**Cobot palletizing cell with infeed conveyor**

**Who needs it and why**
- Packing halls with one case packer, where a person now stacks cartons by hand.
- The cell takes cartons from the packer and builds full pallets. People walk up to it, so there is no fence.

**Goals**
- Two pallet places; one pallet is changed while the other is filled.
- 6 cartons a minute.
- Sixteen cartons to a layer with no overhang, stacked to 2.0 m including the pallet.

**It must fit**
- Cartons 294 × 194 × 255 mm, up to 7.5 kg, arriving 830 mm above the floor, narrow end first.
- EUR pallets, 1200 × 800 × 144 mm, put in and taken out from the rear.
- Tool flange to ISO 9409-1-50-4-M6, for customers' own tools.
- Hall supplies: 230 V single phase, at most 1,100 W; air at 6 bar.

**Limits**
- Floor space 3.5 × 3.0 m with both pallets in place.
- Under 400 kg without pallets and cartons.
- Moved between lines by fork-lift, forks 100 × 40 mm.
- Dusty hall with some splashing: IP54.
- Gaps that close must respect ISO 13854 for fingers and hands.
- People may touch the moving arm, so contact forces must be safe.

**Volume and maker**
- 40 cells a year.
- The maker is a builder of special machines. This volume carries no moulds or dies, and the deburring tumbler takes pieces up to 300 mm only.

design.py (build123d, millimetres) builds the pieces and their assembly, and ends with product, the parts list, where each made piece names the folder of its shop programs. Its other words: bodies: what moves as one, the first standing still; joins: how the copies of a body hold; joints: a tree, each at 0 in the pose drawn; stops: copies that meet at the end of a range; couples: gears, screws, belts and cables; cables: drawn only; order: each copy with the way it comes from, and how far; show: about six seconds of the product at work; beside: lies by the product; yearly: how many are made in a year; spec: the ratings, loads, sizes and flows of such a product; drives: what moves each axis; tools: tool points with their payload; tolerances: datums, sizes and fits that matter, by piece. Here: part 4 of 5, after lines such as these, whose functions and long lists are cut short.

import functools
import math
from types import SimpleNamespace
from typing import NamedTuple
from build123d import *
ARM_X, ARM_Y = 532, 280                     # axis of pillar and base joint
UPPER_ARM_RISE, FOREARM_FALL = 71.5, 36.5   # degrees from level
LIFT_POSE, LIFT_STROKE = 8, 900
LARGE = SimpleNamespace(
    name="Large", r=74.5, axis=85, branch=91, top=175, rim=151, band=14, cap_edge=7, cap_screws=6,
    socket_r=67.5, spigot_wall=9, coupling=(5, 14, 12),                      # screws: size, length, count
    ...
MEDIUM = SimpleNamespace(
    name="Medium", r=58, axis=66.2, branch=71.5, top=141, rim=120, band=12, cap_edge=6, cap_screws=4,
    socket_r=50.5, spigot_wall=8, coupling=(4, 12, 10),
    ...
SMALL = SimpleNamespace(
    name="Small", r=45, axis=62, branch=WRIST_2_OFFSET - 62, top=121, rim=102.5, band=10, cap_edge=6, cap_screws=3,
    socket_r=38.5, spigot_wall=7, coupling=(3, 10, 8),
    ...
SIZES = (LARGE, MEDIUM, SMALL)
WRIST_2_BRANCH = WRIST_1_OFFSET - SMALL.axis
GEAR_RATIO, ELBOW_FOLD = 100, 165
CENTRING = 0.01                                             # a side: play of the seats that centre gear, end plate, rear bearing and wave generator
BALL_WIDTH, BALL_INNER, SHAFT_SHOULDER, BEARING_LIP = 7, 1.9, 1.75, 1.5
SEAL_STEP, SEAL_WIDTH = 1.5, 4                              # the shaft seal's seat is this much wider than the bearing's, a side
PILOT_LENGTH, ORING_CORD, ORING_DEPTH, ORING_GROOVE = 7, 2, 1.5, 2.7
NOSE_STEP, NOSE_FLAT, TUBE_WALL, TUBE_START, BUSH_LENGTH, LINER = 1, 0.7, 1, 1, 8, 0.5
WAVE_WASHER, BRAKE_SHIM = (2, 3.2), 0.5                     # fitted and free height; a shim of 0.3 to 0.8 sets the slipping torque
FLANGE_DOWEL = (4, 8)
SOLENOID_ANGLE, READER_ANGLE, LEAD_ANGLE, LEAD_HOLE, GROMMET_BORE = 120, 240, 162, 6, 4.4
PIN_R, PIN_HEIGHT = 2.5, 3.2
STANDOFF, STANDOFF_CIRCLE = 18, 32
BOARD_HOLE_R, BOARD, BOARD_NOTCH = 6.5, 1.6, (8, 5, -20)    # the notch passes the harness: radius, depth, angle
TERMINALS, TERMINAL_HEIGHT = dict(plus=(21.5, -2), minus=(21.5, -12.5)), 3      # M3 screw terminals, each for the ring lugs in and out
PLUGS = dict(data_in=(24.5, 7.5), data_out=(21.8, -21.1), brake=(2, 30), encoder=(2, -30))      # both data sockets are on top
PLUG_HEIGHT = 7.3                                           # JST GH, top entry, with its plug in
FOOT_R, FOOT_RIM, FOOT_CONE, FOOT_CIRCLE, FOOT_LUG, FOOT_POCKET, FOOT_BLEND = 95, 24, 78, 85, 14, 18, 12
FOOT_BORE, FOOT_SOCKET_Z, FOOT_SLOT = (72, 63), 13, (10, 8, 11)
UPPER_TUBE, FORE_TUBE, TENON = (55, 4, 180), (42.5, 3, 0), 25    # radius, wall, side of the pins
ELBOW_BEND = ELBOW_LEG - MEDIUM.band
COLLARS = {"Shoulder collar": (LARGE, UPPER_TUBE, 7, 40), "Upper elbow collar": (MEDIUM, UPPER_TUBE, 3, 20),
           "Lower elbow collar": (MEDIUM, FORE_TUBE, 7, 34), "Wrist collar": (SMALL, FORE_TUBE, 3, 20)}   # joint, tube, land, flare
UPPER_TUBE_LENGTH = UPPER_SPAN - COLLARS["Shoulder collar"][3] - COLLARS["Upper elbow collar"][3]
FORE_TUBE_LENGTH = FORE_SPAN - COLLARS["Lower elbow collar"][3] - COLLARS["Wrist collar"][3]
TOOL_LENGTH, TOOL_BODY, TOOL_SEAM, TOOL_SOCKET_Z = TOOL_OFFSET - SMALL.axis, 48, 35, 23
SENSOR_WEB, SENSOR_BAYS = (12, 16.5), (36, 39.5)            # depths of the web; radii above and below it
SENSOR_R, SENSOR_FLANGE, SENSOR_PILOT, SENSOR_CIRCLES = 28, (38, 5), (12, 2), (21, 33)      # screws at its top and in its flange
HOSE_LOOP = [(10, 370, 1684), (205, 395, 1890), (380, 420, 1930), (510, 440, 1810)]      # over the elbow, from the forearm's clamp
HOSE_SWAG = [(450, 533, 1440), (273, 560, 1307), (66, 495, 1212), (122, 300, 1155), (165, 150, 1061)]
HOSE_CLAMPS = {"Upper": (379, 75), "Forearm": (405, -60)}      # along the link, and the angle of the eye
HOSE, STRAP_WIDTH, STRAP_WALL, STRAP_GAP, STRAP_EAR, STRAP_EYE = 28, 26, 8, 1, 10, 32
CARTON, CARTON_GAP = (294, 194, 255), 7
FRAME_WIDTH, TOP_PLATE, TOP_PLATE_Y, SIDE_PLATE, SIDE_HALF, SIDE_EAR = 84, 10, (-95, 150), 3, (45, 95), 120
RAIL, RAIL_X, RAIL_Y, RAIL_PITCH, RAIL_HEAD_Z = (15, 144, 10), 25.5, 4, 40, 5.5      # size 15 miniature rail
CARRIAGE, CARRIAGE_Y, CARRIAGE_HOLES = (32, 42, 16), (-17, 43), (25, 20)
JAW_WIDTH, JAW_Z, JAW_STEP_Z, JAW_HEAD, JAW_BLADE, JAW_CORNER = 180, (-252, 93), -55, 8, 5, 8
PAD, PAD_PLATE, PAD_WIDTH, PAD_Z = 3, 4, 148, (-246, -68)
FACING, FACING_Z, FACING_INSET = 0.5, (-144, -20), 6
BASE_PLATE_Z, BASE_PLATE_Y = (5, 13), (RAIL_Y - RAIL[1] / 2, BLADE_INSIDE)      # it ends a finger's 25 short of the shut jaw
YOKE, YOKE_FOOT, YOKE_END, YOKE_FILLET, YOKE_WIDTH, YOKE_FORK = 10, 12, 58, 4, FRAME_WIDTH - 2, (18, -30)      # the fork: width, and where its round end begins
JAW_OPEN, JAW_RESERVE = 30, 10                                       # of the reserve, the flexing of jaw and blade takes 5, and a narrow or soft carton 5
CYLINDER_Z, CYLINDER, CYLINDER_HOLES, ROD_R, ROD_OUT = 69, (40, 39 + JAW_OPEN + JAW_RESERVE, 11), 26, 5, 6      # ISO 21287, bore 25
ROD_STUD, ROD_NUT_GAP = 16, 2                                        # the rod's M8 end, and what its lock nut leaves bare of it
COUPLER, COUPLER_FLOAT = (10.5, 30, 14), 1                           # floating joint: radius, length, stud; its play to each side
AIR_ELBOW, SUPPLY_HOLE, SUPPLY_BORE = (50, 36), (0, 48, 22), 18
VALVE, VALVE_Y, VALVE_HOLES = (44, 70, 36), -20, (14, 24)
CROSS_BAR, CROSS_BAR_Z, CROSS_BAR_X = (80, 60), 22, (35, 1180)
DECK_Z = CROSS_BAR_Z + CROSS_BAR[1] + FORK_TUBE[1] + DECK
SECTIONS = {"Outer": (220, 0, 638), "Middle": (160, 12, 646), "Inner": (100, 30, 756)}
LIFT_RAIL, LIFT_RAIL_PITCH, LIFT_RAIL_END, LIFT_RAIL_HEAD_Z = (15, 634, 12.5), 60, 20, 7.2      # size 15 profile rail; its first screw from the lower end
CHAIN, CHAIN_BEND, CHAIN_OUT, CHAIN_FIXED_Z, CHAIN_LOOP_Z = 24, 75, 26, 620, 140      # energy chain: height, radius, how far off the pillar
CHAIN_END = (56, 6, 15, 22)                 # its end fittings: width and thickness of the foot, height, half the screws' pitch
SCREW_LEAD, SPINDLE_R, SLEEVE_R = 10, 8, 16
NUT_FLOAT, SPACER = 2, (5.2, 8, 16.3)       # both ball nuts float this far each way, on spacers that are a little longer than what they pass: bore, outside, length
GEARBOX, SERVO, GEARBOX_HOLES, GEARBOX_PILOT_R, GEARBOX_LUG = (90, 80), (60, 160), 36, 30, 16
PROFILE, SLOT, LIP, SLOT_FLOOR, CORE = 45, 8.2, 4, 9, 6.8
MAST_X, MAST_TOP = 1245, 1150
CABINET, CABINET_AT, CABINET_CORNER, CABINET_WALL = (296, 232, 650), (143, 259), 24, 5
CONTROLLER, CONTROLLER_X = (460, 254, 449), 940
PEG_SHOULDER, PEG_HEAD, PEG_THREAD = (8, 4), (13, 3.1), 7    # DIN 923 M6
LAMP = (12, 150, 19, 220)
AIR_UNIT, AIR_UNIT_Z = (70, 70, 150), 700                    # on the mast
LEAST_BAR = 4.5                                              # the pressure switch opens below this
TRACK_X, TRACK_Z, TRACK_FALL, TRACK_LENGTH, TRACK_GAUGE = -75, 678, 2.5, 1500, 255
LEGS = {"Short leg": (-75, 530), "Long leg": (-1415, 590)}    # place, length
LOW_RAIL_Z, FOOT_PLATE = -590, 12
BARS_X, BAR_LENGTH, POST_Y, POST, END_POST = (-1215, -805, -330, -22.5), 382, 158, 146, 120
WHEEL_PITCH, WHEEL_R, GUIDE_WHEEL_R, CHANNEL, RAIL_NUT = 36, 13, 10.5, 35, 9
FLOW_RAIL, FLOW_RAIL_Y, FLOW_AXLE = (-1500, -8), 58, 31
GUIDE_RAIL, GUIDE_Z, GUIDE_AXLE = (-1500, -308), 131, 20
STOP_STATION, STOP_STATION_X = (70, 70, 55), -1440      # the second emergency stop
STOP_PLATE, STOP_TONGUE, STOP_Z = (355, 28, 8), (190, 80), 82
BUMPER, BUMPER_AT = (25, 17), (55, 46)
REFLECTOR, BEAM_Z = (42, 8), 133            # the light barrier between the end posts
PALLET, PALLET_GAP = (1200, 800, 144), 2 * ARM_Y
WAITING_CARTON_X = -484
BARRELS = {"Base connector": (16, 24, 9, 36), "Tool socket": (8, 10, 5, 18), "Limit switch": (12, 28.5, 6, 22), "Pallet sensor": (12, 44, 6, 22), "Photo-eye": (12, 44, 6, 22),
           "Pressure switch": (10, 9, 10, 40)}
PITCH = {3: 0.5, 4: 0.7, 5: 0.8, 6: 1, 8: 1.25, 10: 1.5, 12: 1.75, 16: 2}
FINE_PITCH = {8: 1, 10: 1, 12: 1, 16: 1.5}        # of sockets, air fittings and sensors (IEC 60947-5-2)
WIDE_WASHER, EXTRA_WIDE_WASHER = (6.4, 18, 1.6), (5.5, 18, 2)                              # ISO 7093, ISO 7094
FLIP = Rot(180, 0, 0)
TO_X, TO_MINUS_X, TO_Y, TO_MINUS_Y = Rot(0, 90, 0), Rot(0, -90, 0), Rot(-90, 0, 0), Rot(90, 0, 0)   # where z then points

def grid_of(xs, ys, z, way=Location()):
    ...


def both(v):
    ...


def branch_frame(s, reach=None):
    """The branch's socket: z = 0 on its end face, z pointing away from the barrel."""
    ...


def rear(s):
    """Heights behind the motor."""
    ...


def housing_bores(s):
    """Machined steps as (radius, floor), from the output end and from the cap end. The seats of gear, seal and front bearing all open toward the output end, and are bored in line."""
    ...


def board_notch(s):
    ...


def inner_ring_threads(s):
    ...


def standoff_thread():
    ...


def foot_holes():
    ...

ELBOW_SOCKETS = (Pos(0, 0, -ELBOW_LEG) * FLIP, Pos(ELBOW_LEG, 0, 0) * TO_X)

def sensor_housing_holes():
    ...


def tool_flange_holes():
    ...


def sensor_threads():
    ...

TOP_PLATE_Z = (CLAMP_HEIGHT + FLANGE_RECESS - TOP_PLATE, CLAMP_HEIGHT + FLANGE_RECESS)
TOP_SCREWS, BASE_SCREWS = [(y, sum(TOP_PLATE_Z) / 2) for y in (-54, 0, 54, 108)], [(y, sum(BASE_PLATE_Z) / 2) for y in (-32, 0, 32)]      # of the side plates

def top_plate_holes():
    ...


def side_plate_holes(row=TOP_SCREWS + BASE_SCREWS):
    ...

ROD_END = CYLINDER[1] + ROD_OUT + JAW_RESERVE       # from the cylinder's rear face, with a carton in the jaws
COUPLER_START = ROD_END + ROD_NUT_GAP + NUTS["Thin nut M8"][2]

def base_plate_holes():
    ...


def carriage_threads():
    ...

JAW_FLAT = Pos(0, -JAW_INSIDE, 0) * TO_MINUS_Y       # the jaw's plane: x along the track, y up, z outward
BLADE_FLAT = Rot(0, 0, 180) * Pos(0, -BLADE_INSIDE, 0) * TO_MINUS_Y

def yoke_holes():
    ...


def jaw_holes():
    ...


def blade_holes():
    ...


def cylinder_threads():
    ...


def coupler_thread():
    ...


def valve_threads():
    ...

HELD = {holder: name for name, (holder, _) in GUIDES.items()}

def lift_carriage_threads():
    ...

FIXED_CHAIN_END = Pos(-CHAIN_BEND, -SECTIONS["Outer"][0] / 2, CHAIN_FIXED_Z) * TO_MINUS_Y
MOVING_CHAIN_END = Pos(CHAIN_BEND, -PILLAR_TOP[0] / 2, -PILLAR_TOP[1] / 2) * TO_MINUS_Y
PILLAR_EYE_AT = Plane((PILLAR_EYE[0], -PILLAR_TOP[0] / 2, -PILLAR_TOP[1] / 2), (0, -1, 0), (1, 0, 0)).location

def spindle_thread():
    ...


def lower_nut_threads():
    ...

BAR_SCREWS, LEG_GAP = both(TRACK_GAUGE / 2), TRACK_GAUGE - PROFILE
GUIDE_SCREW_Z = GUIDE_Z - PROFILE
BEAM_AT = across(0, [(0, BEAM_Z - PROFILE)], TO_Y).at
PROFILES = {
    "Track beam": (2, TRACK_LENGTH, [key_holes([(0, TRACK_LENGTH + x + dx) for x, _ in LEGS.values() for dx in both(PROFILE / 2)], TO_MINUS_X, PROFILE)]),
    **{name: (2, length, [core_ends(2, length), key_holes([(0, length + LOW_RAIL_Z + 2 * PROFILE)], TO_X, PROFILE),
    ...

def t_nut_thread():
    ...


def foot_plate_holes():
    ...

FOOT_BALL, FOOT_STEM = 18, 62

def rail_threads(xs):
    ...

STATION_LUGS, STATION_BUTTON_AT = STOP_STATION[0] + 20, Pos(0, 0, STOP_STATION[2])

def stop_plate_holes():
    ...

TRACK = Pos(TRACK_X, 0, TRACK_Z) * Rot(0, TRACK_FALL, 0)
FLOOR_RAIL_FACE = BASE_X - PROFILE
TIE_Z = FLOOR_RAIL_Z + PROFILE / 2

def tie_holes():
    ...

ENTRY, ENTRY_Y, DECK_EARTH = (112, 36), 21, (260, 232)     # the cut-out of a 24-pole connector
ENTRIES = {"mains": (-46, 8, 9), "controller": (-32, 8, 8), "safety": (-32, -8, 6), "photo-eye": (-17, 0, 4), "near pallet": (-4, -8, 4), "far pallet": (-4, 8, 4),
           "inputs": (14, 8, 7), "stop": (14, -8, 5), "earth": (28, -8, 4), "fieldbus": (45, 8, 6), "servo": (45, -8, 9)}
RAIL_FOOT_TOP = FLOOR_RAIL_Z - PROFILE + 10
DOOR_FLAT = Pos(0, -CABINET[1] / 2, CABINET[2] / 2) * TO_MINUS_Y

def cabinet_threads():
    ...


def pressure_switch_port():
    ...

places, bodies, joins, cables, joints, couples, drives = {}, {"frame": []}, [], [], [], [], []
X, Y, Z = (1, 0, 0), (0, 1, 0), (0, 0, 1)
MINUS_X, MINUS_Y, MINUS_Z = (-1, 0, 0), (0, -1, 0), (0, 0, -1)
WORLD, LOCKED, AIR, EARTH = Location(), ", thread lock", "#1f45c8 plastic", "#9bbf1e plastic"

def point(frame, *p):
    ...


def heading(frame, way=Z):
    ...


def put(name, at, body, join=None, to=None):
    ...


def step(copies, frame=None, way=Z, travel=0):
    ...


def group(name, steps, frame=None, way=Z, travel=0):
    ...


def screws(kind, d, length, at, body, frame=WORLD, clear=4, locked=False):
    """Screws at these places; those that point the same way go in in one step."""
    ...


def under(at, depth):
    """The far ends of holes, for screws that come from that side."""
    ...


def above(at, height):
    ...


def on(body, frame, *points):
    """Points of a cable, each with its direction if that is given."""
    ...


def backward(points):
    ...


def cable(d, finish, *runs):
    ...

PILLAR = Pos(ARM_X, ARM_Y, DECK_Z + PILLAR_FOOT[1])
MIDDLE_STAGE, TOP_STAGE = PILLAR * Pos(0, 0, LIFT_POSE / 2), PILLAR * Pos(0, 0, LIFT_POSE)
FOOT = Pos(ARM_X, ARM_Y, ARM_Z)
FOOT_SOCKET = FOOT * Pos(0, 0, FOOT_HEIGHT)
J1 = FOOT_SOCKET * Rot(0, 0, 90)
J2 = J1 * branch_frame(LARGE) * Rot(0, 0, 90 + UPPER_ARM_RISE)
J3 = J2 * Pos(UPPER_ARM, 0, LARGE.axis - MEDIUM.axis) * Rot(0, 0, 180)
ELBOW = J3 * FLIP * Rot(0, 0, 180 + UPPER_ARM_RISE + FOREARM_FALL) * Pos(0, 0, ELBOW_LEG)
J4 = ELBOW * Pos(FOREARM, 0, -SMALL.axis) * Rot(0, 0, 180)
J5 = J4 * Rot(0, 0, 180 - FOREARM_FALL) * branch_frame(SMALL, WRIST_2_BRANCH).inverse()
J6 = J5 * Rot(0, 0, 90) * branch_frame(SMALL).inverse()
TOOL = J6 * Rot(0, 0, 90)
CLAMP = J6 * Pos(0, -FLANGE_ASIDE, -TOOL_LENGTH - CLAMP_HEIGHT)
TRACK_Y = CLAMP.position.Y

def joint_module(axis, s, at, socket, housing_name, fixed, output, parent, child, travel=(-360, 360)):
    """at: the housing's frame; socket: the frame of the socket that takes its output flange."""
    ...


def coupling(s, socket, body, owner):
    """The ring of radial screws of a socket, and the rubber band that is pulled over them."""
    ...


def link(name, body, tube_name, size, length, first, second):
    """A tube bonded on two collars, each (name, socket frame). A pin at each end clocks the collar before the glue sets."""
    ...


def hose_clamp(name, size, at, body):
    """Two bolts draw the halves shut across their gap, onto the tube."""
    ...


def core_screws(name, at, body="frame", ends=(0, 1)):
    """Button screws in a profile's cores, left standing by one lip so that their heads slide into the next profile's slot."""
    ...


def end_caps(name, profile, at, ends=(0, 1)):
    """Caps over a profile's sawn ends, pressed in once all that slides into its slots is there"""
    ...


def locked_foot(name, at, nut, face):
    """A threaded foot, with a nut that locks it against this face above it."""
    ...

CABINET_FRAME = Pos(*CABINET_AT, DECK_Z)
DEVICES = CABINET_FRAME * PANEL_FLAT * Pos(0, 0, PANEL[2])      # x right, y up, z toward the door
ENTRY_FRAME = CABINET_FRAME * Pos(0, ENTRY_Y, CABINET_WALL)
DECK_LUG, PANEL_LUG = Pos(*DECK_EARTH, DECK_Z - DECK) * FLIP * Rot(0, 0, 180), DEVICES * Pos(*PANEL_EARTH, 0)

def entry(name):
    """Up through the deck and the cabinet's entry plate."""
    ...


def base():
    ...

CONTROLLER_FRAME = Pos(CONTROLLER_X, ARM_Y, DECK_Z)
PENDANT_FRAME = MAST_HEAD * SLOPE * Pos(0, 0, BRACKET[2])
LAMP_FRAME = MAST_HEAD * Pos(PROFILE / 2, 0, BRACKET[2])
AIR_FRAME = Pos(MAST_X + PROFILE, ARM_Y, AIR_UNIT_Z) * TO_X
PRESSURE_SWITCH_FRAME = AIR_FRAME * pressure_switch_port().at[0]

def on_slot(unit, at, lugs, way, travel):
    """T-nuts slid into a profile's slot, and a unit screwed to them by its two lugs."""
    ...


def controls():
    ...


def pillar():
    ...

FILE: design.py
# ---- Arm
UPPER_START, FORE_START = J2 * branch_frame(LARGE), ELBOW * ELBOW_SOCKETS[1]
UPPER_CLAMP, FORE_CLAMP = (start * Pos(0, 0, z) * Rot(0, 0, angle) for start, (z, angle) in zip((UPPER_START, FORE_START), HOSE_CLAMPS.values()))
LANES = (("minus", 2.8, -2.7, "black plastic"), ("plus", 2.8, 0.15, "red plastic"), ("data", 2.5, 2.85, "grey plastic"))      # 2.5 mm2 for the power
NOTCH_LANES = dict(plus=2.8, minus=-0.1, data=-2.9)


def through_tube(module, lane, y):
    """From the output flange up the cable tube, and over flat onto the board: a ring lug on its terminal, or a plug from the side."""
    s, board = module.s, rear(module.s).board
    (px, py), height = (PLUGS["data_in"], 2.5) if lane == "data" else (TERMINALS[lane], TERMINAL_HEIGHT + 1.4)
    return on(module.output, module.at, (0, y, s.flange_floor + 8, Z)) + on(module.fixed, module.at, (0, y, board - 2.5, Z), (px - 5, py, board + BOARD + height, X))


def through_branch(module, lane, y):
    """From the top of the board down through its notch, out by the window, and round into the branch's axis."""
    s, z = module.s, rear(module.s)
    (px, py), height = (PLUGS["data_out"], PLUG_HEIGHT) if lane == "data" else (TERMINALS[lane], TERMINAL_HEIGHT + 2.2)
    notch = (board_notch(s) * Pos(3.5 - BOARD_NOTCH[0], NOTCH_LANES[lane], 0)).position
    start = [(px + 3 * (lane != "data"), py, z.board + BOARD + height, (1, (notch.Y - py) / (notch.X - px), 0)), (notch.X, notch.Y, z.board - 1, MINUS_Z)]
    x = s.r + 0.8
    return on(module.fixed, module.at, *start, (s.bay_r + 2.2, y, z.plate + 1.7, (0.62, 0, -0.78)), (x, y, s.axis + 11, MINUS_Z), (x + 11, y, s.axis, X))


def arm():
    foot = put("Foot", FOOT, "pillar top")
    connector_at = FOOT * foot_holes().connector.at[0]
    elbow_out, straight = ELBOW * ELBOW_SOCKETS[0], UPPER_ARM_RISE + FOREARM_FALL
    sockets = [FOOT_SOCKET, J1 * branch_frame(LARGE), elbow_out, J5 * branch_frame(SMALL, WRIST_2_BRANCH), J6 * branch_frame(SMALL), J6]
    m = [joint_module("base", LARGE, J1, sockets[0], "Large housing", "shoulder", "pillar top", "pillar top", "shoulder"),
         joint_module("shoulder", LARGE, J2, sockets[1], "Large housing", "upper arm", "shoulder", "shoulder", "upper arm"),
         joint_module("elbow", MEDIUM, J3, sockets[2], "Medium housing", "upper arm", "forearm", "upper arm", "forearm", (straight - ELBOW_FOLD, straight + ELBOW_FOLD)),
         joint_module("wrist 1", SMALL, J4, sockets[3], "Small housing", "forearm", "wrist 1", "forearm", "wrist 1"),
         joint_module("wrist 2", SMALL, J5, sockets[4], "Wrist 2 housing", "wrist 1", "wrist 2", "wrist 1", "wrist 2"),
         joint_module("wrist 3", SMALL, J6, sockets[5], "Small housing", "wrist 2", "tool", "wrist 2", "tool")]
    upper_end, fore_end = J3 * branch_frame(MEDIUM), J4 * branch_frame(SMALL)
    upper = link("upper arm tube", "upper arm", "Upper arm tube", UPPER_TUBE, UPPER_TUBE_LENGTH, ("Shoulder collar", UPPER_START), ("Upper elbow collar", upper_end))
    fore = link("forearm tube", "forearm", "Forearm tube", FORE_TUBE, FORE_TUBE_LENGTH, ("Lower elbow collar", FORE_START), ("Wrist collar", fore_end))
    elbow, tool, flange = put("Elbow casting", ELBOW, "forearm"), put("Sensor housing", TOOL, "tool"), put("Tool flange", TOOL, "tool")
    web, disc = sensor_housing_holes(), tool_flange_holes()
    socket_at, half_pin = TOOL * web.connector.at[0], FLANGE_DOWEL[1] / 2
    sensing = [step(flange), step(put("Dowel 4x8", TOOL * disc.sensor_dowel.at[0] * Pos(0, 0, -half_pin), "tool", "press", flange), TOOL, Z, 10),
               step(put("Force sensor", TOOL, "tool"), TOOL, Z, 10), *screws("Cap", 4, 12, above(disc.sensor.at, SENSOR_FLANGE[1]), "tool", TOOL, locked=True)]
    tool_steps = [step(tool), step(put("Small wiper", TOOL * Pos(0, 0, -TOOL_SEAM), "tool", "glue", tool), TOOL, MINUS_Z, 10),
                  step(put("Dowel 4x8", TOOL * web.dowel.at[0] * Pos(0, 0, -FLANGE_DOWEL[1]), "tool", "press", tool), TOOL, Z, 25),
                  *group("force sensor", sensing, TOOL, MINUS_Z, 25), *screws("Cap", 5, 12, web.sensor.at, "tool", TOOL, 12, locked=True),
                  step(put("Tool socket", socket_at, "tool"), socket_at, Z, 14)]
    steps = [
        *group("foot", [step(foot), step(put("Base connector", connector_at, "pillar top"), connector_at, Z, 30)], WORLD, Z, 15),
        *screws("Cap", 8, 30, foot_holes().bolts.at, "pillar top", FOOT),
        *group("base joint", m[0].steps, sockets[0], Z, 25), *coupling(LARGE, sockets[0], "pillar top", foot),
        *group("shoulder joint", m[1].steps, sockets[1], Z, 25), *coupling(LARGE, sockets[1], "shoulder", m[0].housing),
        *upper, *coupling(LARGE, UPPER_START, "upper arm", m[1].housing),
        *group("elbow joint", m[2].steps, upper_end, MINUS_Z, 20), *coupling(MEDIUM, upper_end, "upper arm", m[2].housing),
        *group("forearm", [step(elbow), *fore, *coupling(MEDIUM, FORE_START, "forearm", elbow)], elbow_out, MINUS_Z, 20), *coupling(MEDIUM, elbow_out, "forearm", elbow),
        *group("wrist 1 joint", m[3].steps, fore_end, MINUS_Z, 20), *coupling(SMALL, fore_end, "forearm", m[3].housing),
        *group("wrist 2 joint", m[4].steps, sockets[3], MINUS_Z, 20), *coupling(SMALL, sockets[3], "wrist 1", m[4].housing),
        *group("wrist 3 joint", m[5].steps, sockets[4], MINUS_Z, 20), *coupling(SMALL, sockets[4], "wrist 2", m[5].housing),
        *group("tool flange", tool_steps, J6, MINUS_Z, 20), *coupling(SMALL, J6, "tool", tool),
        *[s for module in m for s in module.close],     # once the harness is threaded and on its terminals
        *hose_clamp("Upper", UPPER_TUBE, UPPER_CLAMP, "upper arm"), *hose_clamp("Forearm", FORE_TUBE, FORE_CLAMP, "forearm")]

    for lane, d, y, finish in LANES:
        tube, branch = (lambda k: through_tube(m[k], lane, y)), (lambda k: through_branch(m[k], lane, y))
        cable(d, finish, on("pillar top", FOOT, (FOOT_BORE[0] - 2, y, FOOT_SOCKET_Z, MINUS_X), (-y, 0, 75, Z)), tube(0))
        cable(d, finish, branch(0), tube(1))
        cable(d, finish, branch(1), backward(branch(2)))
        cable(d, finish, backward(tube(2)), on("forearm", ELBOW, (0, y, -ELBOW_BEND, Z), (ELBOW_BEND, y, 0, X)), backward(branch(3)))
        cable(d, finish, backward(tube(3)), backward(branch(4)))
        cable(d, finish, backward(tube(4)), backward(branch(5)))
        cable(d, finish, backward(tube(5)), on("tool", J6, (0, y, SENSOR_PILOT[1] - SENSOR_WEB[1], MINUS_Z)))
    cable(2, "grey plastic", on("tool", TOOL, (SENSOR_R, 0, -TOOL_SOCKET_Z, X)), on("tool", socket_at, (0, 0, -10, Z)))
    return steps


# ---- Side clamp
VALVE_FRAME = CLAMP * Pos(0, VALVE_Y, TOP_PLATE_Z[0])


def side_clamp():
    body, flat, blade_at = "near jaw", CLAMP * JAW_FLAT, CLAMP * BLADE_FLAT
    pattern, top_holes = base_plate_holes(), top_plate_holes()
    steps = [step(put("Clamp base plate", CLAMP, "tool"))]
    for x in both(RAIL_X):
        at = CLAMP * Pos(x, 0, BASE_PLATE_Z[1])
        steps.append(step([put("Guide rail", at * Pos(0, RAIL_Y, 0), "tool"), *[put("Carriage", at * Pos(0, y, 0), body) for y in CARRIAGE_Y]], CLAMP, Z, 20))
    for inner, shifts in ((False, (-5, -5)), (True, (-26, 8))):     # the carriages are slid aside to reach the rails' screws
        at = [place for place in pattern.rails.at if (abs(place.position.Y - RAIL_Y) < RAIL_PITCH) == inner]
        aside = {f"Carriage-{k + 1}": [0, shifts[k % 2], 0] for k in range(4)}
        steps += [s | {"aside": aside} for s in screws("Cap", 3, 12, above(at, RAIL_HEAD_Z), "tool", CLAMP, 10, locked=True)]
    steps += [step(put("Jaw yoke", CLAMP, body), CLAMP, Z, 20), *screws("Cap", 3, 16, yoke_holes().carriages.at, body, CLAMP, locked=True)]

    rear_face, elbow_at = flat * Pos(0, CYLINDER_Z, -YOKE), flat * jaw_holes().air.at[0]
    cylinder = [put("Clamp cylinder", rear_face * FLIP, body), put("Clamp piston", rear_face * FLIP, "tool")]
    coupler = [put(f"Floating joint {part}", rear_face * FLIP * Pos(0, 0, COUPLER_START), "tool") for part in ("socket", "stud")]
    lock_nut = put("Thin nut M8", rear_face * FLIP * Pos(0, 0, ROD_END + ROD_NUT_GAP), "tool")
    actuator = [step(put("Anchor block", CLAMP * Plane.YZ.location, "tool")), step(coupler, flat, Z, 20),
                *group("cylinder with nut", [step(cylinder), step(lock_nut, flat, MINUS_Z, 20)], flat, Z, 20)]
    pad_plate = put("Pad plate", flat * Pos(0, 0, -PAD_PLATE), body)
    jaw = [step(put("Jaw", flat, body)), step(pad_plate, flat, MINUS_Z, 10), *screws("Button", 4, 8, jaw_holes().pad.at, body, flat, locked=True),
           step(put("Jaw pad", flat * Pos(0, 0, -PAD_PLATE - PAD), body, "glue", pad_plate), flat, MINUS_Z, 10), step(put("Air elbow", elbow_at, body), flat, Z, 20)]
    blade = put("Blade", blade_at, "tool")
    faced = [step(blade), step(put("Blade facing", blade_at * Pos(0, 0, -FACING), "tool", "glue", blade), blade_at, MINUS_Z, 10)]
    steps += [*group("cylinder", actuator, CLAMP, Z, 85), *screws("Countersunk", 5, 16, pattern.anchor.at, "tool", CLAMP, locked=True),
              *group(body, jaw, flat, Z, 20), *screws("Button", 5, 30, jaw_holes().yoke.at[:4], body, flat, locked=True), *screws("Button", 5, 20, jaw_holes().yoke.at[4:], body, flat, locked=True),
              *group("blade", faced, blade_at, Z, 20), *screws("Button", 4, 12, blade_holes().base.at, "tool", blade_at, locked=True),
              *screws("Button", 5, 16, blade_holes().anchor.at, "tool", blade_at, locked=True)]
    joints.append({"name": body, "type": "slide", "on": "tool", "moves": body, "at": point(CLAMP, 0, sum(CARRIAGE_Y) / 2, 20), "axis": heading(flat), "range": [-JAW_RESERVE, JAW_OPEN]})
    drives.append({"joint": body, "by": cylinder[::-1], "rated": 245, "peak": 285, "speed": 100})
    ridge = CYLINDER[0] / 2 ** 0.5 - (2 ** 0.5 - 1) * CYLINDER[2]       # the barrel's corners, which have its ports
    cable(6, AIR, on("tool", VALVE_FRAME, (12, -VALVE[1] / 2, -18, MINUS_Y)), on(body, CLAMP, (35, -110, 175), (48, -128, 110, MINUS_Z)), on(body, elbow_at, (0, 16, 12, MINUS_Y)))
    cable(6, AIR, on(body, elbow_at, (0, 0, -JAW_HEAD - 8, MINUS_Z)), on(body, rear_face, (ridge, 0, -24, MINUS_X)))
    cable(6, AIR, on("tool", VALVE_FRAME, (-10, -10, -VALVE[2], MINUS_Z)), on(body, CLAMP, (-16, -72, 140, MINUS_Z)), on(body, rear_face, (0, ridge, 11 - CYLINDER[1], MINUS_Y)))
    cable(2.5, "grey plastic", on("tool", VALVE_FRAME, (10, -18, -VALVE[2], MINUS_Z)), on(body, CLAMP, (18, -84, 140, MINUS_Z)), on(body, rear_face, (0, ridge, -22, MINUS_Y)))

    def side_screws(row):
        """The two side plates lie the same way round, one on each side of the frame."""
        at = side_plate_holes(row).at
        return screws("Button", 4, 12, [sides[1] * place for place in at] + [sides[0] * place for place in under(at, SIDE_PLATE)], "tool", locked=True)

    sides = [CLAMP * Plane.YZ.offset(x).location for x in (-FRAME_WIDTH / 2 - SIDE_PLATE, FRAME_WIDTH / 2)]
    steps += [*[step(put("Clamp side plate", at, "tool"), CLAMP, way, 10) for at, way in zip(sides, (MINUS_X, X))], *side_screws(BASE_SCREWS)]
    plate = put("Clamp top plate", CLAMP, "tool")
    head = [step(plate), step(put("Dowel 6x14", CLAMP * top_holes.dowel.at[0] * Pos(0, 0, -8), "tool", "press", plate), CLAMP, Z, 15),
            step(put("Tube grommet", CLAMP * Pos(*SUPPLY_HOLE[:2], TOP_PLATE_Z[1]), "tool", "snap", plate), CLAMP, Z, 15),
            step(put("Clamp valve", VALVE_FRAME, "tool"), CLAMP, MINUS_Z, 10), *screws("Button", 4, 16, top_holes.valve.at, "tool", CLAMP, locked=True)]
    return [*group("clamp head", head, CLAMP, MINUS_Z, 15), *screws("Cap", 6, 16, under(top_holes.flange.at, top_holes.flange.depth), "tool", CLAMP, locked=True),
            *group("clamp", steps, CLAMP, MINUS_Z, 50), *side_screws(TOP_SCREWS)]


# ---- Roller track
TRACK_FRAME = Pos(0, TRACK_Y, 0) * TRACK


def on_floor(x, y, z):
    """Where the line square to the track through (x, y) is at height z."""
    fall = math.radians(TRACK_FALL)
    return TRACK_X + x / math.cos(fall) - (TRACK_Z - z) * math.tan(fall), TRACK_Y + y


def track():
    T, steps, feet, ties, caps = TRACK_FRAME, [], [], [], []
    for side, name in ((-1, "near"), (1, "far")):
        y = side * TRACK_GAUGE / 2
        beam_at = T * Pos(-TRACK_LENGTH, y, -PROFILE) * TO_X
        beam = put("Track beam", beam_at, "frame")
        frame = [step(beam)]
        caps += end_caps("Track beam", beam, beam_at)
        for (leg, (x, length)), turn, way in zip(LEGS.items(), (0, 180), (X, MINUS_X)):
            at = T * Pos(x, y, -2 * PROFILE - length) * Rot(0, 0, turn)
            frame += group(f"{name} {leg.lower()}", [step(put(leg, at, "frame")), *core_screws(leg, at, ends=[1])], T, way, 140)
            feet += [step(put("Foot plate", at, "frame"), T, MINUS_Z, 10), *screws("Countersunk", 8, 30, foot_plate_holes()[0].at, "frame", at),
                     *locked_foot("Swivel foot", Pos(*on_floor(x, y, FOOT_BALL), 0), "Thin nut M12", at * Pos(0, 0, -FOOT_PLATE))]
        low_at = T * Pos(LEGS["Long leg"][0] + PROFILE, y, LOW_RAIL_Z) * TO_X
        frame += group(f"{name} low rail", [step(put("Low rail", low_at, "frame")), *core_screws("Low rail", low_at)], T, MINUS_Z, 125)
        frame.append(step([put("T-nut", T * Pos(x, y, 0), "frame") for x in BARS_X], T, X, 1240))
        tie_at = Pos(FLOOR_RAIL_FACE, TRACK_Y + y + side * PROFILE / 2, TIE_Z) * (Rot(0, 180, 0) if side > 0 else Rot(0, 0, 180))
        slot = Pos(*on_floor(LEGS["Short leg"][0] + PROFILE / 2, y + side * PROFILE / 2, TIE_Z), TIE_Z) * Rot(0, TRACK_FALL, 0)
        frame.append(step(put("T-nut", slot * (TO_Y if side > 0 else TO_MINUS_Y) * Rot(0, 0, 90), "frame"), T, MINUS_Z, 40))
        ties += [step(put("Tie bracket", tie_at, "frame"), WORLD, (0, side, 0), 20), *screws("Cap", 8, 16, tie_holes().at, "frame", tie_at)]
        steps += group(f"{name} side", frame, *([T, Y, 50] if side > 0 else []))
    for (leg, (x, _)), inward in zip(LEGS.items(), (-1, 1)):
        at = T * Pos(x + inward * PROFILE / 2, -LEG_GAP / 2, LOW_RAIL_Z + 12) * TO_Y
        steps += group(f"tie of the {leg.lower()}s", [step(put("Cross tie", at, "frame")), *core_screws("Cross tie", at)], T, MINUS_Z, 135)
    steps += feet

    guides = []
    for x in BARS_X:
        at, last = T * Pos(x, BAR_LENGTH / 2, PROFILE / 2) * TO_MINUS_Y, x == BARS_X[-1]
        bar = put("Track bar", at, "frame")
        steps += [step(bar, T, Z, 20), *screws("Cap", 8, 40, grid_of([x], BAR_SCREWS, PROFILE / 2 + SLOT_FLOOR), "frame", T, 16)]
        for side, name in zip(both(1), ("Reflector post", "Sensor post") if last else ("Guide post",) * 2):
            post_at = T * Pos(x, side * POST_Y, PROFILE) * Rot(0, 0, 180 * (side < 0 and not last))
            post = put(name, post_at, "frame")
            steps += group(post.lower(), [step(post), *core_screws(name, post_at, ends=[0])], T, (0, side, 0), 70)
            if not last:
                guides += screws("Cap", 8, 40, [Pos(0, SLOT_FLOOR, GUIDE_SCREW_Z) * TO_Y], "frame", post_at, 16)
            steps += [step(put("End cap", post_at * Pos(0, 0, PROFILES[name][1]), "frame", "press", post), T, Z, 15),
                      step(put("End cap", T * Pos(x, side * BAR_LENGTH / 2, PROFILE / 2) * (TO_Y if side > 0 else TO_MINUS_Y), "frame", "press", bar), T, (0, side, 0), 15)]
    stop_at, pattern = T * Plane((0, 0, STOP_Z), Y, X).location, stop_plate_holes()
    reflector_at, eye_at = (places[name][0] * BEAM_AT[0] for name in ("Reflector post", "Sensor post"))
    cable(4, "grey plastic", on("frame", eye_at, (0, 0, 22, Z)),
          on("frame", WORLD, (-66, TRACK_Y + 228, 770, MINUS_Z), (-26, TRACK_Y + 60, 520), (-28, ARM_Y, 156, MINUS_Z), (4, ARM_Y, 124, X), (90, ARM_Y, 124, X)),
          entry("photo-eye"), on("frame", DEVICES, (-17, -165, 78, Y)))
    steps += [step([put("Flow rail", T * Pos(0, y, PROFILE), "frame") for y in both(FLOW_RAIL_Y)], T, Z, 20),
              *screws("Cap", 8, 40, grid_of(BARS_X, both(FLOW_RAIL_Y), PROFILE / 2 - SLOT_FLOOR, FLIP), "frame", T, 16),
              step([put("Roller guide", T * Pos(0, side * (POST_Y - PROFILE / 2), GUIDE_Z) * way, "frame") for side, way in ((-1, TO_Y), (1, TO_MINUS_Y))], T, Z, 90), *guides]
    end_stop = [step(put("Stop plate", stop_at, "frame")), step([put("Bumper", stop_at * at, "frame") for at in pattern.bumpers.at], T, MINUS_X, 15)]
    bolts = [{"put": [put("Cap screw M8x40", stop_at * at, "frame") for at in above(pattern.posts.at, PROFILE / 2 + SLOT_FLOOR) if at.position.X * side > 0],
              "path": [[56 * v for v in heading(T, MINUS_X)], [0, 80 * side, 0]]} for side in both(1)]
    barrier = [step(put("Reflector", reflector_at, "frame"), T, Z, 90), *screws("Cap", 4, 30, [Pos(0, 0, REFLECTOR[1])], "frame", reflector_at),
               step(put("Photo-eye", eye_at, "frame"), eye_at, Z, 50)]
    station_at = T * Pos(STOP_STATION_X, -(TRACK_GAUGE + PROFILE) / 2, -PROFILE / 2) * TO_MINUS_Y
    station = [put("Stop station", station_at, "frame"), put("Stop station button", station_at * STATION_BUTTON_AT, "frame")]
    steps += on_slot(station, station_at, STATION_LUGS, MINUS_X, TRACK_LENGTH + STOP_STATION_X) + caps
    cable(5, "yellow plastic", on("frame", station_at, (-20, -STOP_STATION[1] / 2, 20, MINUS_Y)),
          on("frame", T, (-1485, -125, -110, Y), (-1440, -98, -70, X), (-160, -98, -70, X)),       # along the inside of the near beam
          on("frame", WORLD, (-40, 258, 540, MINUS_Z), (-28, 266, 162, MINUS_Z), (4, 266, 130, X), (110, 266, 126, X)), entry("stop"), on("frame", DEVICES, (-42, -180, 105, Y)))
    return [*group("track", steps, WORLD, MINUS_X, 400), *ties, *group("end stop", end_stop, T, Z, 130), *bolts, *barrier]


# ---- Pallets and cartons. Each carton is lowered clear of the one before and then moved up to it, with the blade in the gap and the jaw on its free side.
STACK_EDGE = (2 * CARTON[0] + CARTON[1] + 2 * CARTON_GAP - PALLET[1]) / 2


def row_starts(along):
    pitch = along + CARTON_GAP
    count = (PALLET[0] + CARTON_GAP) // pitch
    return [(PALLET[0] + CARTON_GAP - count * pitch) / 2 + k * pitch for k in range(count)]


def stack():
    length, width, height = CARTON
    pallets = [put("Pallet", Pos(0, y, 0), "frame") for y in (-PALLET[1], PALLET_GAP)]
    sheet = put("Slip sheet", Pos(0, PALLET_GAP, PALLET[2]), "frame", "rests", pallets[1])
    steps, below = [step(pallets, WORLD, X, 1400), step(sheet, WORLD, Z, 20)], [(pallets[0], (0, PALLET[0], -PALLET[1], 0))]
    for k, rows in enumerate(((length, length, width), (width, length, length), (length, length, width), (width,))):
        layer, y = [], STACK_EDGE
        for depth in rows:
            along = length + width - depth
            for x in row_starts(along):
                copy = put("Carton", Pos(x + along / 2, y - depth / 2, PALLET[2] + k * height) * Rot(0, 0, 90 * (depth == length)), "frame")
                layer.append((copy, (x, x + along, y - depth, y)))
                joins.extend([copy, other, "rests"] for other, (x0, x1, y0, y1) in below if min(x1, x + along) > max(x0, x) and min(y1, y) > max(y0, y - depth))
                steps.append(step(copy, WORLD, Z, height + 10))
            y -= depth + CARTON_GAP
        below = layer
    waiting = put("Carton", TRACK_FRAME * Pos(WAITING_CARTON_X, 0, PROFILE + FLOW_AXLE + WHEEL_R), "frame")
    joins.extend([waiting, f"Flow rail-{k}", "rests"] for k in (1, 2))
    held = step(put("Carton", CLAMP * Pos(0, 0, -height), "tool"), TRACK_FRAME, MINUS_X, 1500)
    return [*steps, held | {"turn": {"at": point(CLAMP, -length / 2, 0, -height), "axis": Y, "angle": TRACK_FALL}}, step(waiting, TRACK_FRAME, MINUS_X, 1250)]


order = [*base(), *pillar(), *controls(), *arm(), *side_clamp(), *track(), *stack()]

# ---- Hose, air and the cell's wiring
upper_eye, fore_eye = UPPER_CLAMP * Pos(UPPER_TUBE[0] + STRAP_EYE, 0, 0), FORE_CLAMP * Pos(FORE_TUBE[0] + STRAP_EYE, 0, 0)
cable(HOSE, "black rubber", on("forearm", fore_eye, (0, 0, 20, MINUS_Z), (0, 0, -16, MINUS_Z)), on("forearm", WORLD, *HOSE_LOOP[:2]), on("upper arm", WORLD, *HOSE_LOOP[2:]),
      on("upper arm", upper_eye, (0, 0, 16, MINUS_Z), (0, 0, -16, MINUS_Z)), on("upper arm", WORLD, *HOSE_SWAG[:2]), on("pillar top", WORLD, *HOSE_SWAG[2:]),
      on("pillar top", FOOT * PILLAR_EYE_AT, (STRAP_EYE, 0, -16, Z), (STRAP_EYE, 0, 16, Z)))

def in_chain(across=0, beyond=0):
    """Down from the pillar's top and up again to the outer section; the loop rises with the middle section."""
    out, reach = CHAIN_OUT + across, CHAIN_END[2] / 2 + beyond
    y = -SECTIONS["Outer"][0] / 2 - out
    loop = (CHAIN_BEND, y, CHAIN_LOOP_Z, MINUS_Z), (0, y, CHAIN_LOOP_Z - CHAIN_BEND, MINUS_X), (-CHAIN_BEND, y, CHAIN_LOOP_Z, Z)
    return on("pillar top", FOOT * MOVING_CHAIN_END, (0, reach, out, MINUS_Y)) + on("pillar middle", MIDDLE_STAGE, *loop) + on("frame", PILLAR * FIXED_CHAIN_END, (0, reach, out, Y))


def to_the_deck(y):
    """Over from the chain's fixed end, down beside the pillar, and along the deck toward the rear."""
    return on("frame", WORLD, (421, y, 855, MINUS_X), (385, y, 820, MINUS_Z), (385, y - 40, 230, MINUS_Z), (435, y - 40, DECK_Z + 5, X), (560, y - 40, DECK_Z + 5, X))


cable(CHAIN, "black plastic", in_chain())       # the energy chain's links
cable(10, "grey plastic", on("pillar top", FOOT, (FOOT_R + 36, 0, FOOT_SOCKET_Z, X), (FOOT_R + 75, -60, 50, MINUS_Y), (125, -130, 75, MINUS_X)), in_chain(-7, 10),
      to_the_deck(151), on("frame", CONTROLLER_FRAME, (-CONTROLLER[0] / 2, -115, 45, X)))
for x, across, port in ((-4.2, 1.5, (-30, -AIR_UNIT[0] / 2, 40)), (4.2, 7.5, (-10, -AIR_UNIT[0] / 2, 40))):      # supply and exhaust
    y = SUPPLY_HOLE[1]
    # The tubes slide in the clamp's grommet, and the loop under it pays out 450 mm as the wrists turn.
    slack = [(x, y, TOP_PLATE_Z[1], MINUS_Z), (x, y + 30, 196, Y), (x, 150, 196), (x, 178, 140, MINUS_Z), (x, 178, 70, MINUS_Z), (x, 150, 42, MINUS_Y), (x, 122, 70, Z), (x, 122, 130, Z), (x, 80, 172, MINUS_Y)]
    cable(8, AIR, on("forearm", fore_eye, (0, x, 16, Z)), on("tool", CLAMP, (x + 9, y - 32, TOP_PLATE_Z[1] + 95), *slack), on("tool", VALVE_FRAME, (x, VALVE[1] / 2, -28, MINUS_Y)))
    cable(8, AIR, on("pillar top", FOOT * PILLAR_EYE_AT, (STRAP_EYE + x, 0, 16, Z)), on("pillar top", FOOT, (40, -140 - x, 55, X)), in_chain(across, 10), to_the_deck(140 - x),
          on("frame", WORLD, (1240, 100 - x, DECK_Z + 5, X), (1330, 170 - x, 400, Z)), on("frame", AIR_FRAME, (*port, Y)))
cable(8, AIR, on("frame", WORLD, (1500, 420, 4, MINUS_X), (1340, 400, 200, Z), (1330, 390, 600, Z)), on("frame", AIR_FRAME, (-20, AIR_UNIT[0] / 2, 40, MINUS_Y)))      # air comes in from the rear
cable(4, "black plastic", on("frame", AIR_FRAME, (-35, AIR_UNIT[0] / 2, 15, Y)), on("frame", CONTROLLER_FRAME, (205, 60, CONTROLLER[2], MINUS_Z)))
cable(4, "black plastic", on("tool", TOOL, (SMALL.r + 18, 0, -TOOL_SOCKET_Z, X), (SMALL.r + 34, 4, -48, MINUS_Z), (SMALL.r + 10, 12, -72, MINUS_X)),
      on("tool", VALVE_FRAME, (-14, VALVE[1] / 2, -8, MINUS_Y)))
for d, finish, start, end in ((6, "black plastic", (-84, -85, 40), (-76, 67.5, 40)), (6, "black plastic", (-70, -85, 25), (-14, 67.5, 25)),
                              (4, "red plastic", (0, 67.5, 60), (-42, -80, 60)), (4, "yellow plastic", (-42, -80, 90), (34, 60, 90)), (4, "red plastic", (6, 67.5, 40), (-4, -95, 40))):
    way = Y if end[1] > start[1] else MINUS_Y
    cable(d, finish, on("frame", DEVICES, (*start, way), (*end, way)))
cable(5, "red plastic", on("frame", DEVICES, (-50, 192.5, 60, Y), (0, 235, 60, X), (50, 200, 60, MINUS_Y)))
cable(9, "orange plastic", on("frame", DEVICES, (45, 60, 100, MINUS_Y), (45, -215, 100, MINUS_Y)), backward(entry("servo")),
      on("frame", WORLD, (235, 262, 112, X), (420, 222, 112, X), (730, 222, 112, X), (790, 250, 124, Y), (ARM_X + GEARBOX[0] / 2 + SERVO[1], ARM_Y, 134, MINUS_X)))
for name, finish, start, z in (("controller", "black plastic", (-70, -175, 52), 40), ("safety", "yellow plastic", (-42, -180, 90), 56), ("inputs", "grey plastic", (12, -165, 66), 70),
                               ("fieldbus", "green plastic", (68, 60, 80), 84)):
    u, v, d = ENTRIES[name]
    x, y, _ = point(ENTRY_FRAME, u, v, 0)
    cable(d, finish, on("frame", DEVICES, (*start, MINUS_Y)), backward(entry(name)), on("frame", WORLD, (x + 90, y, z, X), (CONTROLLER_X - 110, y, z, X), (CONTROLLER_X + u, y, DECK_Z, Z)))
cable(9, "black rubber", on("frame", WORLD, (1500, 320, 4.5, MINUS_X), (1100, 320, 8, MINUS_X), (330, 320, 20, MINUS_X)), entry("mains"), on("frame", DEVICES, (-88, -175, 52, Y)))
lug_end = (20, 0, 2.5, X)
cable(3, EARTH, on("frame", DEVICES, (-85, -175, 55, MINUS_Y), (-50, -205, 46, X), (-20, -165, 40, Y)))       # the mains cord's earth core, from the end of its sheath to the earth terminal
cable(4, EARTH, on("frame", PANEL_LUG, lug_end), on("frame", DEVICES, (30, -218, 18, Z), (8, -165, 30, Y)))
cable(4, EARTH, on("frame", DECK_LUG, lug_end), on("frame", WORLD, (205, 250, 128, MINUS_X)), entry("earth"), on("frame", DEVICES, (8, -165, 86, Y)))
cable(4, EARTH, on("frame", DEVICES, (-14, -165, 52, MINUS_Y), (-60, -262, 30, MINUS_X)), on("frame", CABINET_FRAME, (CABINET_WALL - CABINET[0] / 2, 60, 63, MINUS_X)))
cable(4, EARTH, on("frame", CABINET_FRAME, (CABINET_WALL - CABINET[0] / 2, -40, 80, X), (-80, -50, 130, Z)), on("frame", CABINET_FRAME * DOOR_FLAT, (-80, -130, 0, Z)))     # the door's strap
cable(5, "black plastic", on("frame", LAMP_FRAME, (0, -LAMP[0], 30, MINUS_Y), (-30, -62, -20, MINUS_Z), (-110, -60, -420, MINUS_Z)), on("frame", CONTROLLER_FRAME, (205, -60, CONTROLLER[2], MINUS_Z)))
cable(8, "black rubber", on("frame", PENDANT_FRAME, (-18, 80, 25, MINUS_X)), on("frame", CONTROLLER_FRAME, (250, 85, 930, MINUS_Z)),      # 4.5 m long; the rest hangs in a loop
      on("frame", WORLD, (1210, 440, 330, MINUS_Z), (1210, 480, 270, Y), (1210, 515, 330, Z), (1190, 490, 690, Z), (1150, 435, 755, (-0.6, -0.8, 0))), on("frame", CONTROLLER_FRAME, (170, 100, CONTROLLER[2] + 60, MINUS_Z), (170, 100, CONTROLLER[2], MINUS_Z)))
cable(4, "black plastic", on("frame", PRESSURE_SWITCH_FRAME, (0, 0, BARRELS["Pressure switch"][3], Z)), on("frame", WORLD, (MAST_X, ARM_Y - 40, AIR_UNIT_Z + 135, MINUS_X)),
      on("frame", CONTROLLER_FRAME, (205, -30, CONTROLLER[2], MINUS_Z)))


def each(name, piece):
    return [at * piece for at in places[name]]


# ================================================================ pieces: what is made and what is bought
GREY, BLUE, BRIGHT, BLACK = "#55575c paint", "#7fa9c4 plastic", "aluminium", "#17171a paint"
ALU, EXTRUDED, CAST, MILD = "aluminium 6061-T6", "aluminium 6063-T6", "aluminium A356", "mild steel S235"
pieces = {}


def made(material, finish, *names):
    for name in names:
        pieces[name] = {"folder": name.lower().replace(" ", "_"), "material": material, "finish": finish}


def tapped(*patterns):
    return [{"male": False, "d": d, "pitch": (FINE_PITCH if kind == "fine" else PITCH)[d], "from": point(place, 0, 0, 0), "to": point(place, 0, 0, -depth)}
            for kind, d, depth, at in patterns for place in at]


def stud(d, start, end, frame=WORLD, pitches=PITCH):
    return [{"male": True, "d": d, "pitch": pitches[d], "from": point(frame, 0, 0, start), "to": point(frame, 0, 0, end)}]


def bought(name, text, finish, material, grams=None, threads=None, **more):
    pieces[name] = {"bought": text, "finish": finish, "material": material, **{k: v for k, v in (("grams", grams), ("threads", threads)) if v}, **more}


for s in SIZES:
    n, g = s.name, s.grams
    made(CAST, GREY, f"{n} housing")
    made("PA12", BLUE, f"{n} cap")
    made("rubber EPDM", "black rubber", f"{n} band")
    made("foam", "black rubber", f"{n} cap gasket")     # closed-cell EPDM
    made("felt", "black rubber", f"{n} wiper")
    made("aluminium 7075-T6", BRIGHT, f"{n} output flange")
    made("stainless steel 304", "stainless steel", f"{n} cable tube")
    made("alloy steel 42CrMo4", "steel", f"{n} input shaft")
    made(ALU, BRIGHT, f"{n} end plate")
    made("spring steel", "blackened steel", f"{n} brake wheel")
    gear = f"strain wave reducer size {s.gear_size}, {GEAR_RATIO}:1, hollow shaft, with crossed roller output bearing"
    bought(f"{n} output bearing outer ring", gear, "steel", "steel", g["outer"])
    bought(f"{n} output bearing inner ring", gear, "steel", "steel", g["inner"], tapped(inner_ring_threads(s)))
    for part, key in (("circular spline", "spline"), ("flexspline", "cup"), ("wave generator", "wave")):
        bought(f"{n} {part}", gear, "steel", "steel", g[key])
    lasting, peak = s.motor_torque
    motor = (f"frameless servo motor {2 * s.stator_r:g} x {s.stack[1] - s.stack[0]}, 48 V, {lasting:g} N m lasting, {peak:g} N m at {s.amps} A peak, "
             f"{s.speed * GEAR_RATIO // 6} rpm")
    bought(f"{n} stator", motor, "copper", "steel", g["stator"])
    bought(f"{n} rotor", motor, "blackened steel", "steel", g["rotor"])
    for part in ("inner", "outer"):
        bought(f"{n} ball bearing {part} ring", f"ball bearing {s.ball}-2RS, {2 * s.ball_r[0]:g} x {2 * s.ball_r[1]:g} x {BALL_WIDTH}", "steel", "bearing steel 100Cr6")
    bought(f"{n} shaft seal", f"radial shaft seal {2 * s.ball_r[0]:g} x {2 * (s.ball_r[1] + SEAL_STEP):g} x {SEAL_WIDTH}", "black rubber", "rubber NBR")
    bought(f"{n} O-ring", f"ORING {2 * (s.pilot_r - ORING_DEPTH):g}x{ORING_CORD}", "black rubber", "rubber NBR")
    bought(f"{n} tube bush", f"oil-filled sintered bronze bush {2 * s.tube_r} x {2 * s.shaft_bore_r + 1} x {BUSH_LENGTH}", "brass", "sintered bronze")
    bought(f"{n} cable liner", f"nylon tube {2 * (s.tube_r - TUBE_WALL)} x {LINER}", "white plastic", "PA6")
    bought(f"{n} circlip", f"circlip DIN 471 for shaft {2 * s.ball_r[0]:g}, low profile", "blackened steel", "spring steel", flexible=True)
    bought(f"{n} wave washer", f"nested wave spring for shaft {2 * s.ball_r[0]:g}, greased, {s.brake_grip} N when pressed from {WAVE_WASHER[1]} to {WAVE_WASHER[0]} mm",
           "steel", "spring steel")
    bought(f"{n} brake shim", f"shim ring DIN 988, {2 * s.ball_r[0]:g} x {2 * s.shim_r:g} x {BRAKE_SHIM}, greased", "steel", "spring steel")
    bought(f"{n} bore circlip", f"circlip DIN 472 for bore {2 * s.ball_r[1]:g}, low profile", "blackened steel", "spring steel", flexible=True)
    bought(f"{n} motor encoder ring", f"magnetic encoder ring, incremental, bore {2 * s.ball_r[0]:g}", "#3a3a3a plastic", "steel")
    bought(f"{n} output encoder ring", f"magnetic encoder ring, absolute 19 bit, hub bored to fit {2 * s.tube_r}", "#3a3a3a plastic", "steel")
made(CAST, GREY, "Wrist 2 housing", "Elbow casting")
made(ALU, BRIGHT, "Foot", "Sensor housing", "Tool flange", *COLLARS, "Upper arm tube", "Forearm tube")
made("PA12", "black plastic", "Upper hose clamp", "Upper hose strap", "Forearm hose clamp", "Forearm hose strap", "Pillar hose eye")
made("FR4", "green plastic", "Drive board", "Large drive board")
made(ALU, "black anodised", "Clamp top plate", "Clamp base plate", "Anchor block", "Jaw yoke", "Jaw", "Pad plate", "Clamp side plate")
made("structural steel S355", BLACK, "Blade")     # its outer edges are ground to a radius of 1 before it is painted
made("rubber NR", "black rubber", "Jaw pad", "Blade facing")
made(EXTRUDED, BRIGHT, *(f"{name} section" for name in SECTIONS), *PROFILES)
made(ALU, BRIGHT, "Pillar foot plate", "Pillar top plate", "Middle deck", "Inner deck", "Foot plate", "Stop plate", "Tie bracket")
for holder in HELD:
    made(ALU, BRIGHT, f"{holder} carriage plate", f"{holder} collar half")
    made("felt", "black rubber", f"{holder} wiper half")
made(MILD, "#c9cbcd paint", "Front cross bar", "Rear cross bar", "Fork tube", "Cover lug", "Front cover", "Deck")
made(MILD, "zinc steel", "Mounting panel")
made(MILD, BLACK, "Pendant bracket")

for part, grams in (("solenoid", 14), ("pin", 2), ("spring", None)):
    bought(f"Brake {part}", f"spring-applied brake solenoid, 48 V 3 W, with a hardened {2 * PIN_R:g} mm locking pin that bears 800 N", "steel", "steel", grams)
bought("Encoder head", "magnetic encoder read head, two tracks, 3.3 V, BiSS-C", "black plastic", "PBT-GF30", 5)
bought("Lead grommet", f"cable grommet for a {LEAD_HOLE} hole", "black rubber", "rubber EPDM")
bought("Standoff", f"hexagon standoff M3 x {STANDOFF}, male-female", "brass", "brass", 3.5, tapped(standoff_thread()) + stud(3, 0, -6))
bought("Force sensor", "six-axis force and torque sensor with tool I/O, 500 N, 40 N m, 48 V", "steel", "aluminium", 170, tapped(sensor_threads()))
for name, (text, finish, grams) in {
        "Base connector": ("robot cable socket M16x1.5, 48 V 15 A and data", "steel", 45), "Tool socket": ("tool socket M8x1, 8 pins, 24 V 2 A", "steel", 6),
        "Limit switch": ("inductive proximity sensor M12x1, 24 V, senses 4 mm on all metals", "steel", 20), "Pallet sensor": ("diffuse optical sensor M12x1, 24 V", "steel", 35),
        "Photo-eye": ("retro-reflective photo-eye sensor M12x1, 24 V, IP65", "steel", 35),
        "Pressure switch": (f"pressure sensor M10x1, 0 to 10 bar, 24 V, with its switching output set to {LEAST_BAR} bar", "steel", 50)}.items():
    bought(name, text, finish, "brass", grams, stud(BARRELS[name][0], 0, -BARRELS[name][1], pitches=FINE_PITCH))

guide = f"miniature linear guide size {RAIL[0]}, rail {RAIL[1]} long with two ball carriages"
bought("Guide rail", guide, "steel", "steel", 145)
bought("Carriage", guide, "steel", "steel", 59, tapped(carriage_threads()))
cylinder = f"compact pneumatic cylinder ISO 21287, bore 25, stroke {JAW_OPEN + JAW_RESERVE}, 6 bar, with IP65 reed switch and push-in ports"
bought("Clamp cylinder", cylinder, BRIGHT, "aluminium", 210, tapped(cylinder_threads()))
bought("Clamp piston", cylinder, "steel", "steel", 60, stud(8, ROD_END, ROD_END + ROD_STUD))
coupler = f"floating joint M8 for a piston rod, {COUPLER_FLOAT} mm and 5 degrees each way, 1100 N"
bought("Floating joint socket", coupler, "zinc steel", "steel", 32, tapped(coupler_thread()))
bought("Floating joint stud", coupler, "zinc steel", "steel", 18, stud(8, COUPLER[1], COUPLER[1] + COUPLER[2]))
bought("Air elbow", "push-in bulkhead elbow M10x1 for 6 mm tube", AIR, "brass", 14, stud(10, 0, -JAW_HEAD, pitches=FINE_PITCH))
bought("Tube grommet", f"grommet with a bore of {SUPPLY_BORE} for a {SUPPLY_HOLE[2]} hole", "black rubber", "rubber EPDM")
bought("Clamp valve", "bistable 5/2 solenoid valve with check valves and throttles, 24 V 1 W, 6 bar, IP65", "black plastic", "aluminium", 190, tapped(valve_threads()))

lift_guide = f"profile rail guide size {LIFT_RAIL[0]}, rail {LIFT_RAIL[1]} long with two preloaded ball carriages of 7.8 kN"
bought("Lift rail", lift_guide, "steel", "steel", 790)
bought("Lift carriage", lift_guide, "steel", "steel", 150, tapped(lift_carriage_threads()))
bought("Chain end", f"end fitting with strain relief of an energy chain {CHAIN} high, radius {CHAIN_BEND}", "black plastic", "PA6-GF30")
bought("Spacer", "spacer sleeve {} x {} x {}".format(*SPACER), "zinc steel", "steel")
ball_screw = f"two-stage telescopic ball screw 16 and 32 x {SCREW_LEAD}, stroke {LIFT_STROKE}"
bought("Lift spindle", ball_screw, "steel", "steel", 900, tapped(spindle_thread()))
bought("Lower ball nut", ball_screw, "steel", "steel", 750, tapped(lower_nut_threads()))
bought("Sleeve screw", ball_screw, "steel", "steel", 2150)
bought("Upper ball nut", ball_screw, "steel", "steel", 900)
gearmotor = "servo gearmotor 48 V 400 W, right-angle 10:1, 11 N m, with encoder and 13 N m holding brake"
bought("Lift gearmotor", gearmotor, BLACK, "aluminium", 4200)
bought("Lift gearmotor output", gearmotor, "steel", "steel", 380)

bought("T-nut", "T-slot nut M8, slot 8", "zinc steel", "steel", 14, tapped(t_nut_thread()))
bought("Wide washer", "washer ISO 7093, {} x {} x {}".format(*WIDE_WASHER), "zinc steel", "steel")
bought("Extra wide washer", "washer ISO 7094, {} x {} x {}".format(*EXTRA_WIDE_WASHER), "zinc steel", "steel")
bought("End cap", "end cap for profile 45 x 45", "black plastic", "PA6")
bought("Wide end cap", "end cap for profile 45 x 90", "black plastic", "PA6")
bought("Swivel foot", "swivel foot 80, M12", "black plastic", "steel", 190, stud(12, 8, FOOT_STEM, Pos(0, 0, FOOT_BALL) * Rot(0, TRACK_FALL, 0)))
bought("Levelling foot", "levelling foot 72, M16", "zinc steel", "steel", 380, stud(16, 10, CROSS_BAR_Z + 28))
bought("Rail foot", "levelling glide 40, M8", "black plastic", "steel", 25, stud(8, 5, RAIL_FOOT_TOP))
bought("Flow rail", f"wheel rail {CHANNEL} wide, wheels {2 * WHEEL_R} at {WHEEL_PITCH}", "zinc steel", "steel", 2300, tapped(rail_threads(BARS_X)))
bought("Roller guide", f"side guide rail with rollers {2 * GUIDE_WHEEL_R:g} at {WHEEL_PITCH}", "zinc steel", "steel", 1500, tapped(rail_threads(BARS_X[:3])))
bought("Reflector", f"round retro-reflector {2 * REFLECTOR[0]} with centre hole", "white plastic", "ABS", 35)
bought("Bumper", f"rubber buffer {2 * BUMPER[0]} x {BUMPER[1]} with M8 stud", "black plastic", "steel", 60, stud(8, 0, -STOP_PLATE[2]))

enclosure = f"control cabinet {CABINET[0]} x {CABINET[1]} x {CABINET[2]} with locking door and earth studs, IP54"
bought("Cabinet", enclosure, "#cfd0d2 paint", "steel", 8500, tapped(cabinet_threads()))
bought("Cabinet door", enclosure, "#cfd0d2 paint", "steel", 1600)
bought("Entry plate", f"snap-in cable entry plate {ENTRY[0]} x {ENTRY[1]} with strain relief, IP54", "black rubber", "rubber EPDM")
bought("Earth lug", "ring terminal M6 for 6 mm2", "copper", "copper")
bought("DIN rail", "DIN rail EN 60715, 35 x 7.5", "zinc steel", "steel")
for name, (text, finish, grams) in {
        "Power supply 48 V": ("power supply 230 V to 48 V 10 A", BRIGHT, 1100), "Power supply 24 V": ("power supply 230 V to 24 V 5 A", BRIGHT, 600),
        "Pillar servo drive": ("servo drive 48 V 10 A, 25 A peak, fieldbus, safe torque off and safely limited torque, brake output, braking resistor", "black plastic", 700),
        "Mains breaker": ("mains switch and circuit breaker, two poles, 230 V 10 A", "white plastic", 220), "Safety relay": ("safety relay, two channels, 24 V", "yellow plastic", 190),
        "Terminal block": ("terminal block with earth terminal and digital inputs, 24 V", "grey plastic", 160)}.items():
    bought(name, text, finish, "PC", grams)
bought("Air service unit", "lockable shut-off valve, air filter with drain, regulator, 24 V dump valve and silencer, 6 bar", "grey plastic", "aluminium", 650, tapped(pressure_switch_port()))
for name, finish, grams in (("Stop station", "yellow plastic", 160), ("Stop station button", "red plastic", 25)):
    bought(name, "emergency stop station, two channels, 24 V, IP65", finish, "PC", grams)
bought("Controller", "robot control box, 230 V in, 48 V 15 A out, safety inputs", "#b9bcc0 paint", "steel", 12000)
bought("Shoulder screw" + LOCKED, f"slotted shoulder screw DIN 923 M6 x {PEG_SHOULDER[1]}", "zinc steel", "steel", threads=stud(6, 0, -PEG_THREAD))
pendant = "teach pendant, 12 inch, 12 V, with two-channel emergency stop button, and keyholes in its back"
bought("Pendant", pendant, "#26282c plastic", "PC-ABS", 1575)
bought("Emergency stop button", pendant, "red plastic", "PA6", 25)
bought("Lamp pole", "signal tower with pole, LED 24 V 3 W", "#d9dadc paint", "aluminium", 160, stud(8, 0, -20))
bought("Signal lamp", "signal tower with pole, LED 24 V 3 W", "#b9c8ff plastic", "PC", 170)
bought("Pallet", "EUR pallet 1200 x 800", "#1f5a70 paint", "pine", 22000, prop=True)
bought("Slip sheet", "slip sheet of corrugated card", "#cdb99a paint", "card", 450, prop=True)
bought("Carton", f"filled carton {CARTON[0]} x {CARTON[1]} x {CARTON[2]}", "#e4e4e6 paint", "card", 4000, prop=True)
for name in places:
    kind, _, size = name.removesuffix(LOCKED).rpartition(" ")
    standard = {"Cap screw": "ISO4762", "Button screw": "ISO7380", "Countersunk screw": "ISO10642", "Nut": "ISO4032", "Lock nut": "ISO7040", "Thin nut": "ISO4035", "Dowel": "ISO2338"}.get(kind)
    if standard:
        pieces[name] = {"bought": f"{standard} {size}", "finish": "stainless steel" if kind == "Button screw" else "steel"}

STAGE_RANGE = (-LIFT_POSE / 2, (LIFT_STROKE - LIFT_POSE) / 2)
stops = [{"joint": "lift", "at": at, "between": ["Lower ball nut-1", "Lift spindle-1"]} for at in STAGE_RANGE]
stops += [{"joint": "lift upper stage", "at": at, "between": ["Upper ball nut-1", other]} for at, other in zip(STAGE_RANGE, ("Lower ball nut-1", "Sleeve screw-1"))]
stops += [{"joint": "near jaw", "at": at, "between": ["Clamp cylinder-1", "Clamp piston-1"]} for at in (-JAW_RESERVE, JAW_OPEN)]

# What keeps a wave generator within 0.03 of its gear's axis. The carriage plates are dowelled once their stage runs freely.
tolerances = {"together": [[f"{holder} section", f"{holder} carriage plate"] for holder in HELD]}
for name, s in (("Large", LARGE), ("Medium", MEDIUM), ("Small", SMALL), ("Wrist 2", SMALL)):
    (gear, _, _, ball), (bay, *_) = housing_bores(s)
    gear_seat, ball_seat, bay_seat = [gear[0], 0, gear[1] - 3], [ball[0], 0, ball[1] - 3], [-bay[0], 0, bay[1] + 3]
    tolerances[f"{name} housing"] = {"general": "ISO 2768-mK", "datums": [[s.gear_circle, 0, gear[1]], gear_seat], "features": [
        {"at": gear_seat, "size": "JS6"}, {"at": ball_seat, "size": "JS6", "position": 0.03}, {"at": bay_seat, "size": "JS6", "position": 0.04}]}
for s in SIZES:
    pilot, ball_seat = [s.bay_r - CENTRING, 0, s.plate_z + 3], [s.ball_r[1] + CENTRING, 0, s.plate_z + 3]
    tolerances[f"{s.name} end plate"] = {"general": "ISO 2768-mK", "datums": [[s.plate_circle, 0, s.plate_z], pilot], "features": [
        {"at": pilot, "size": "h6"}, {"at": ball_seat, "size": "JS6", "position": 0.03}]}
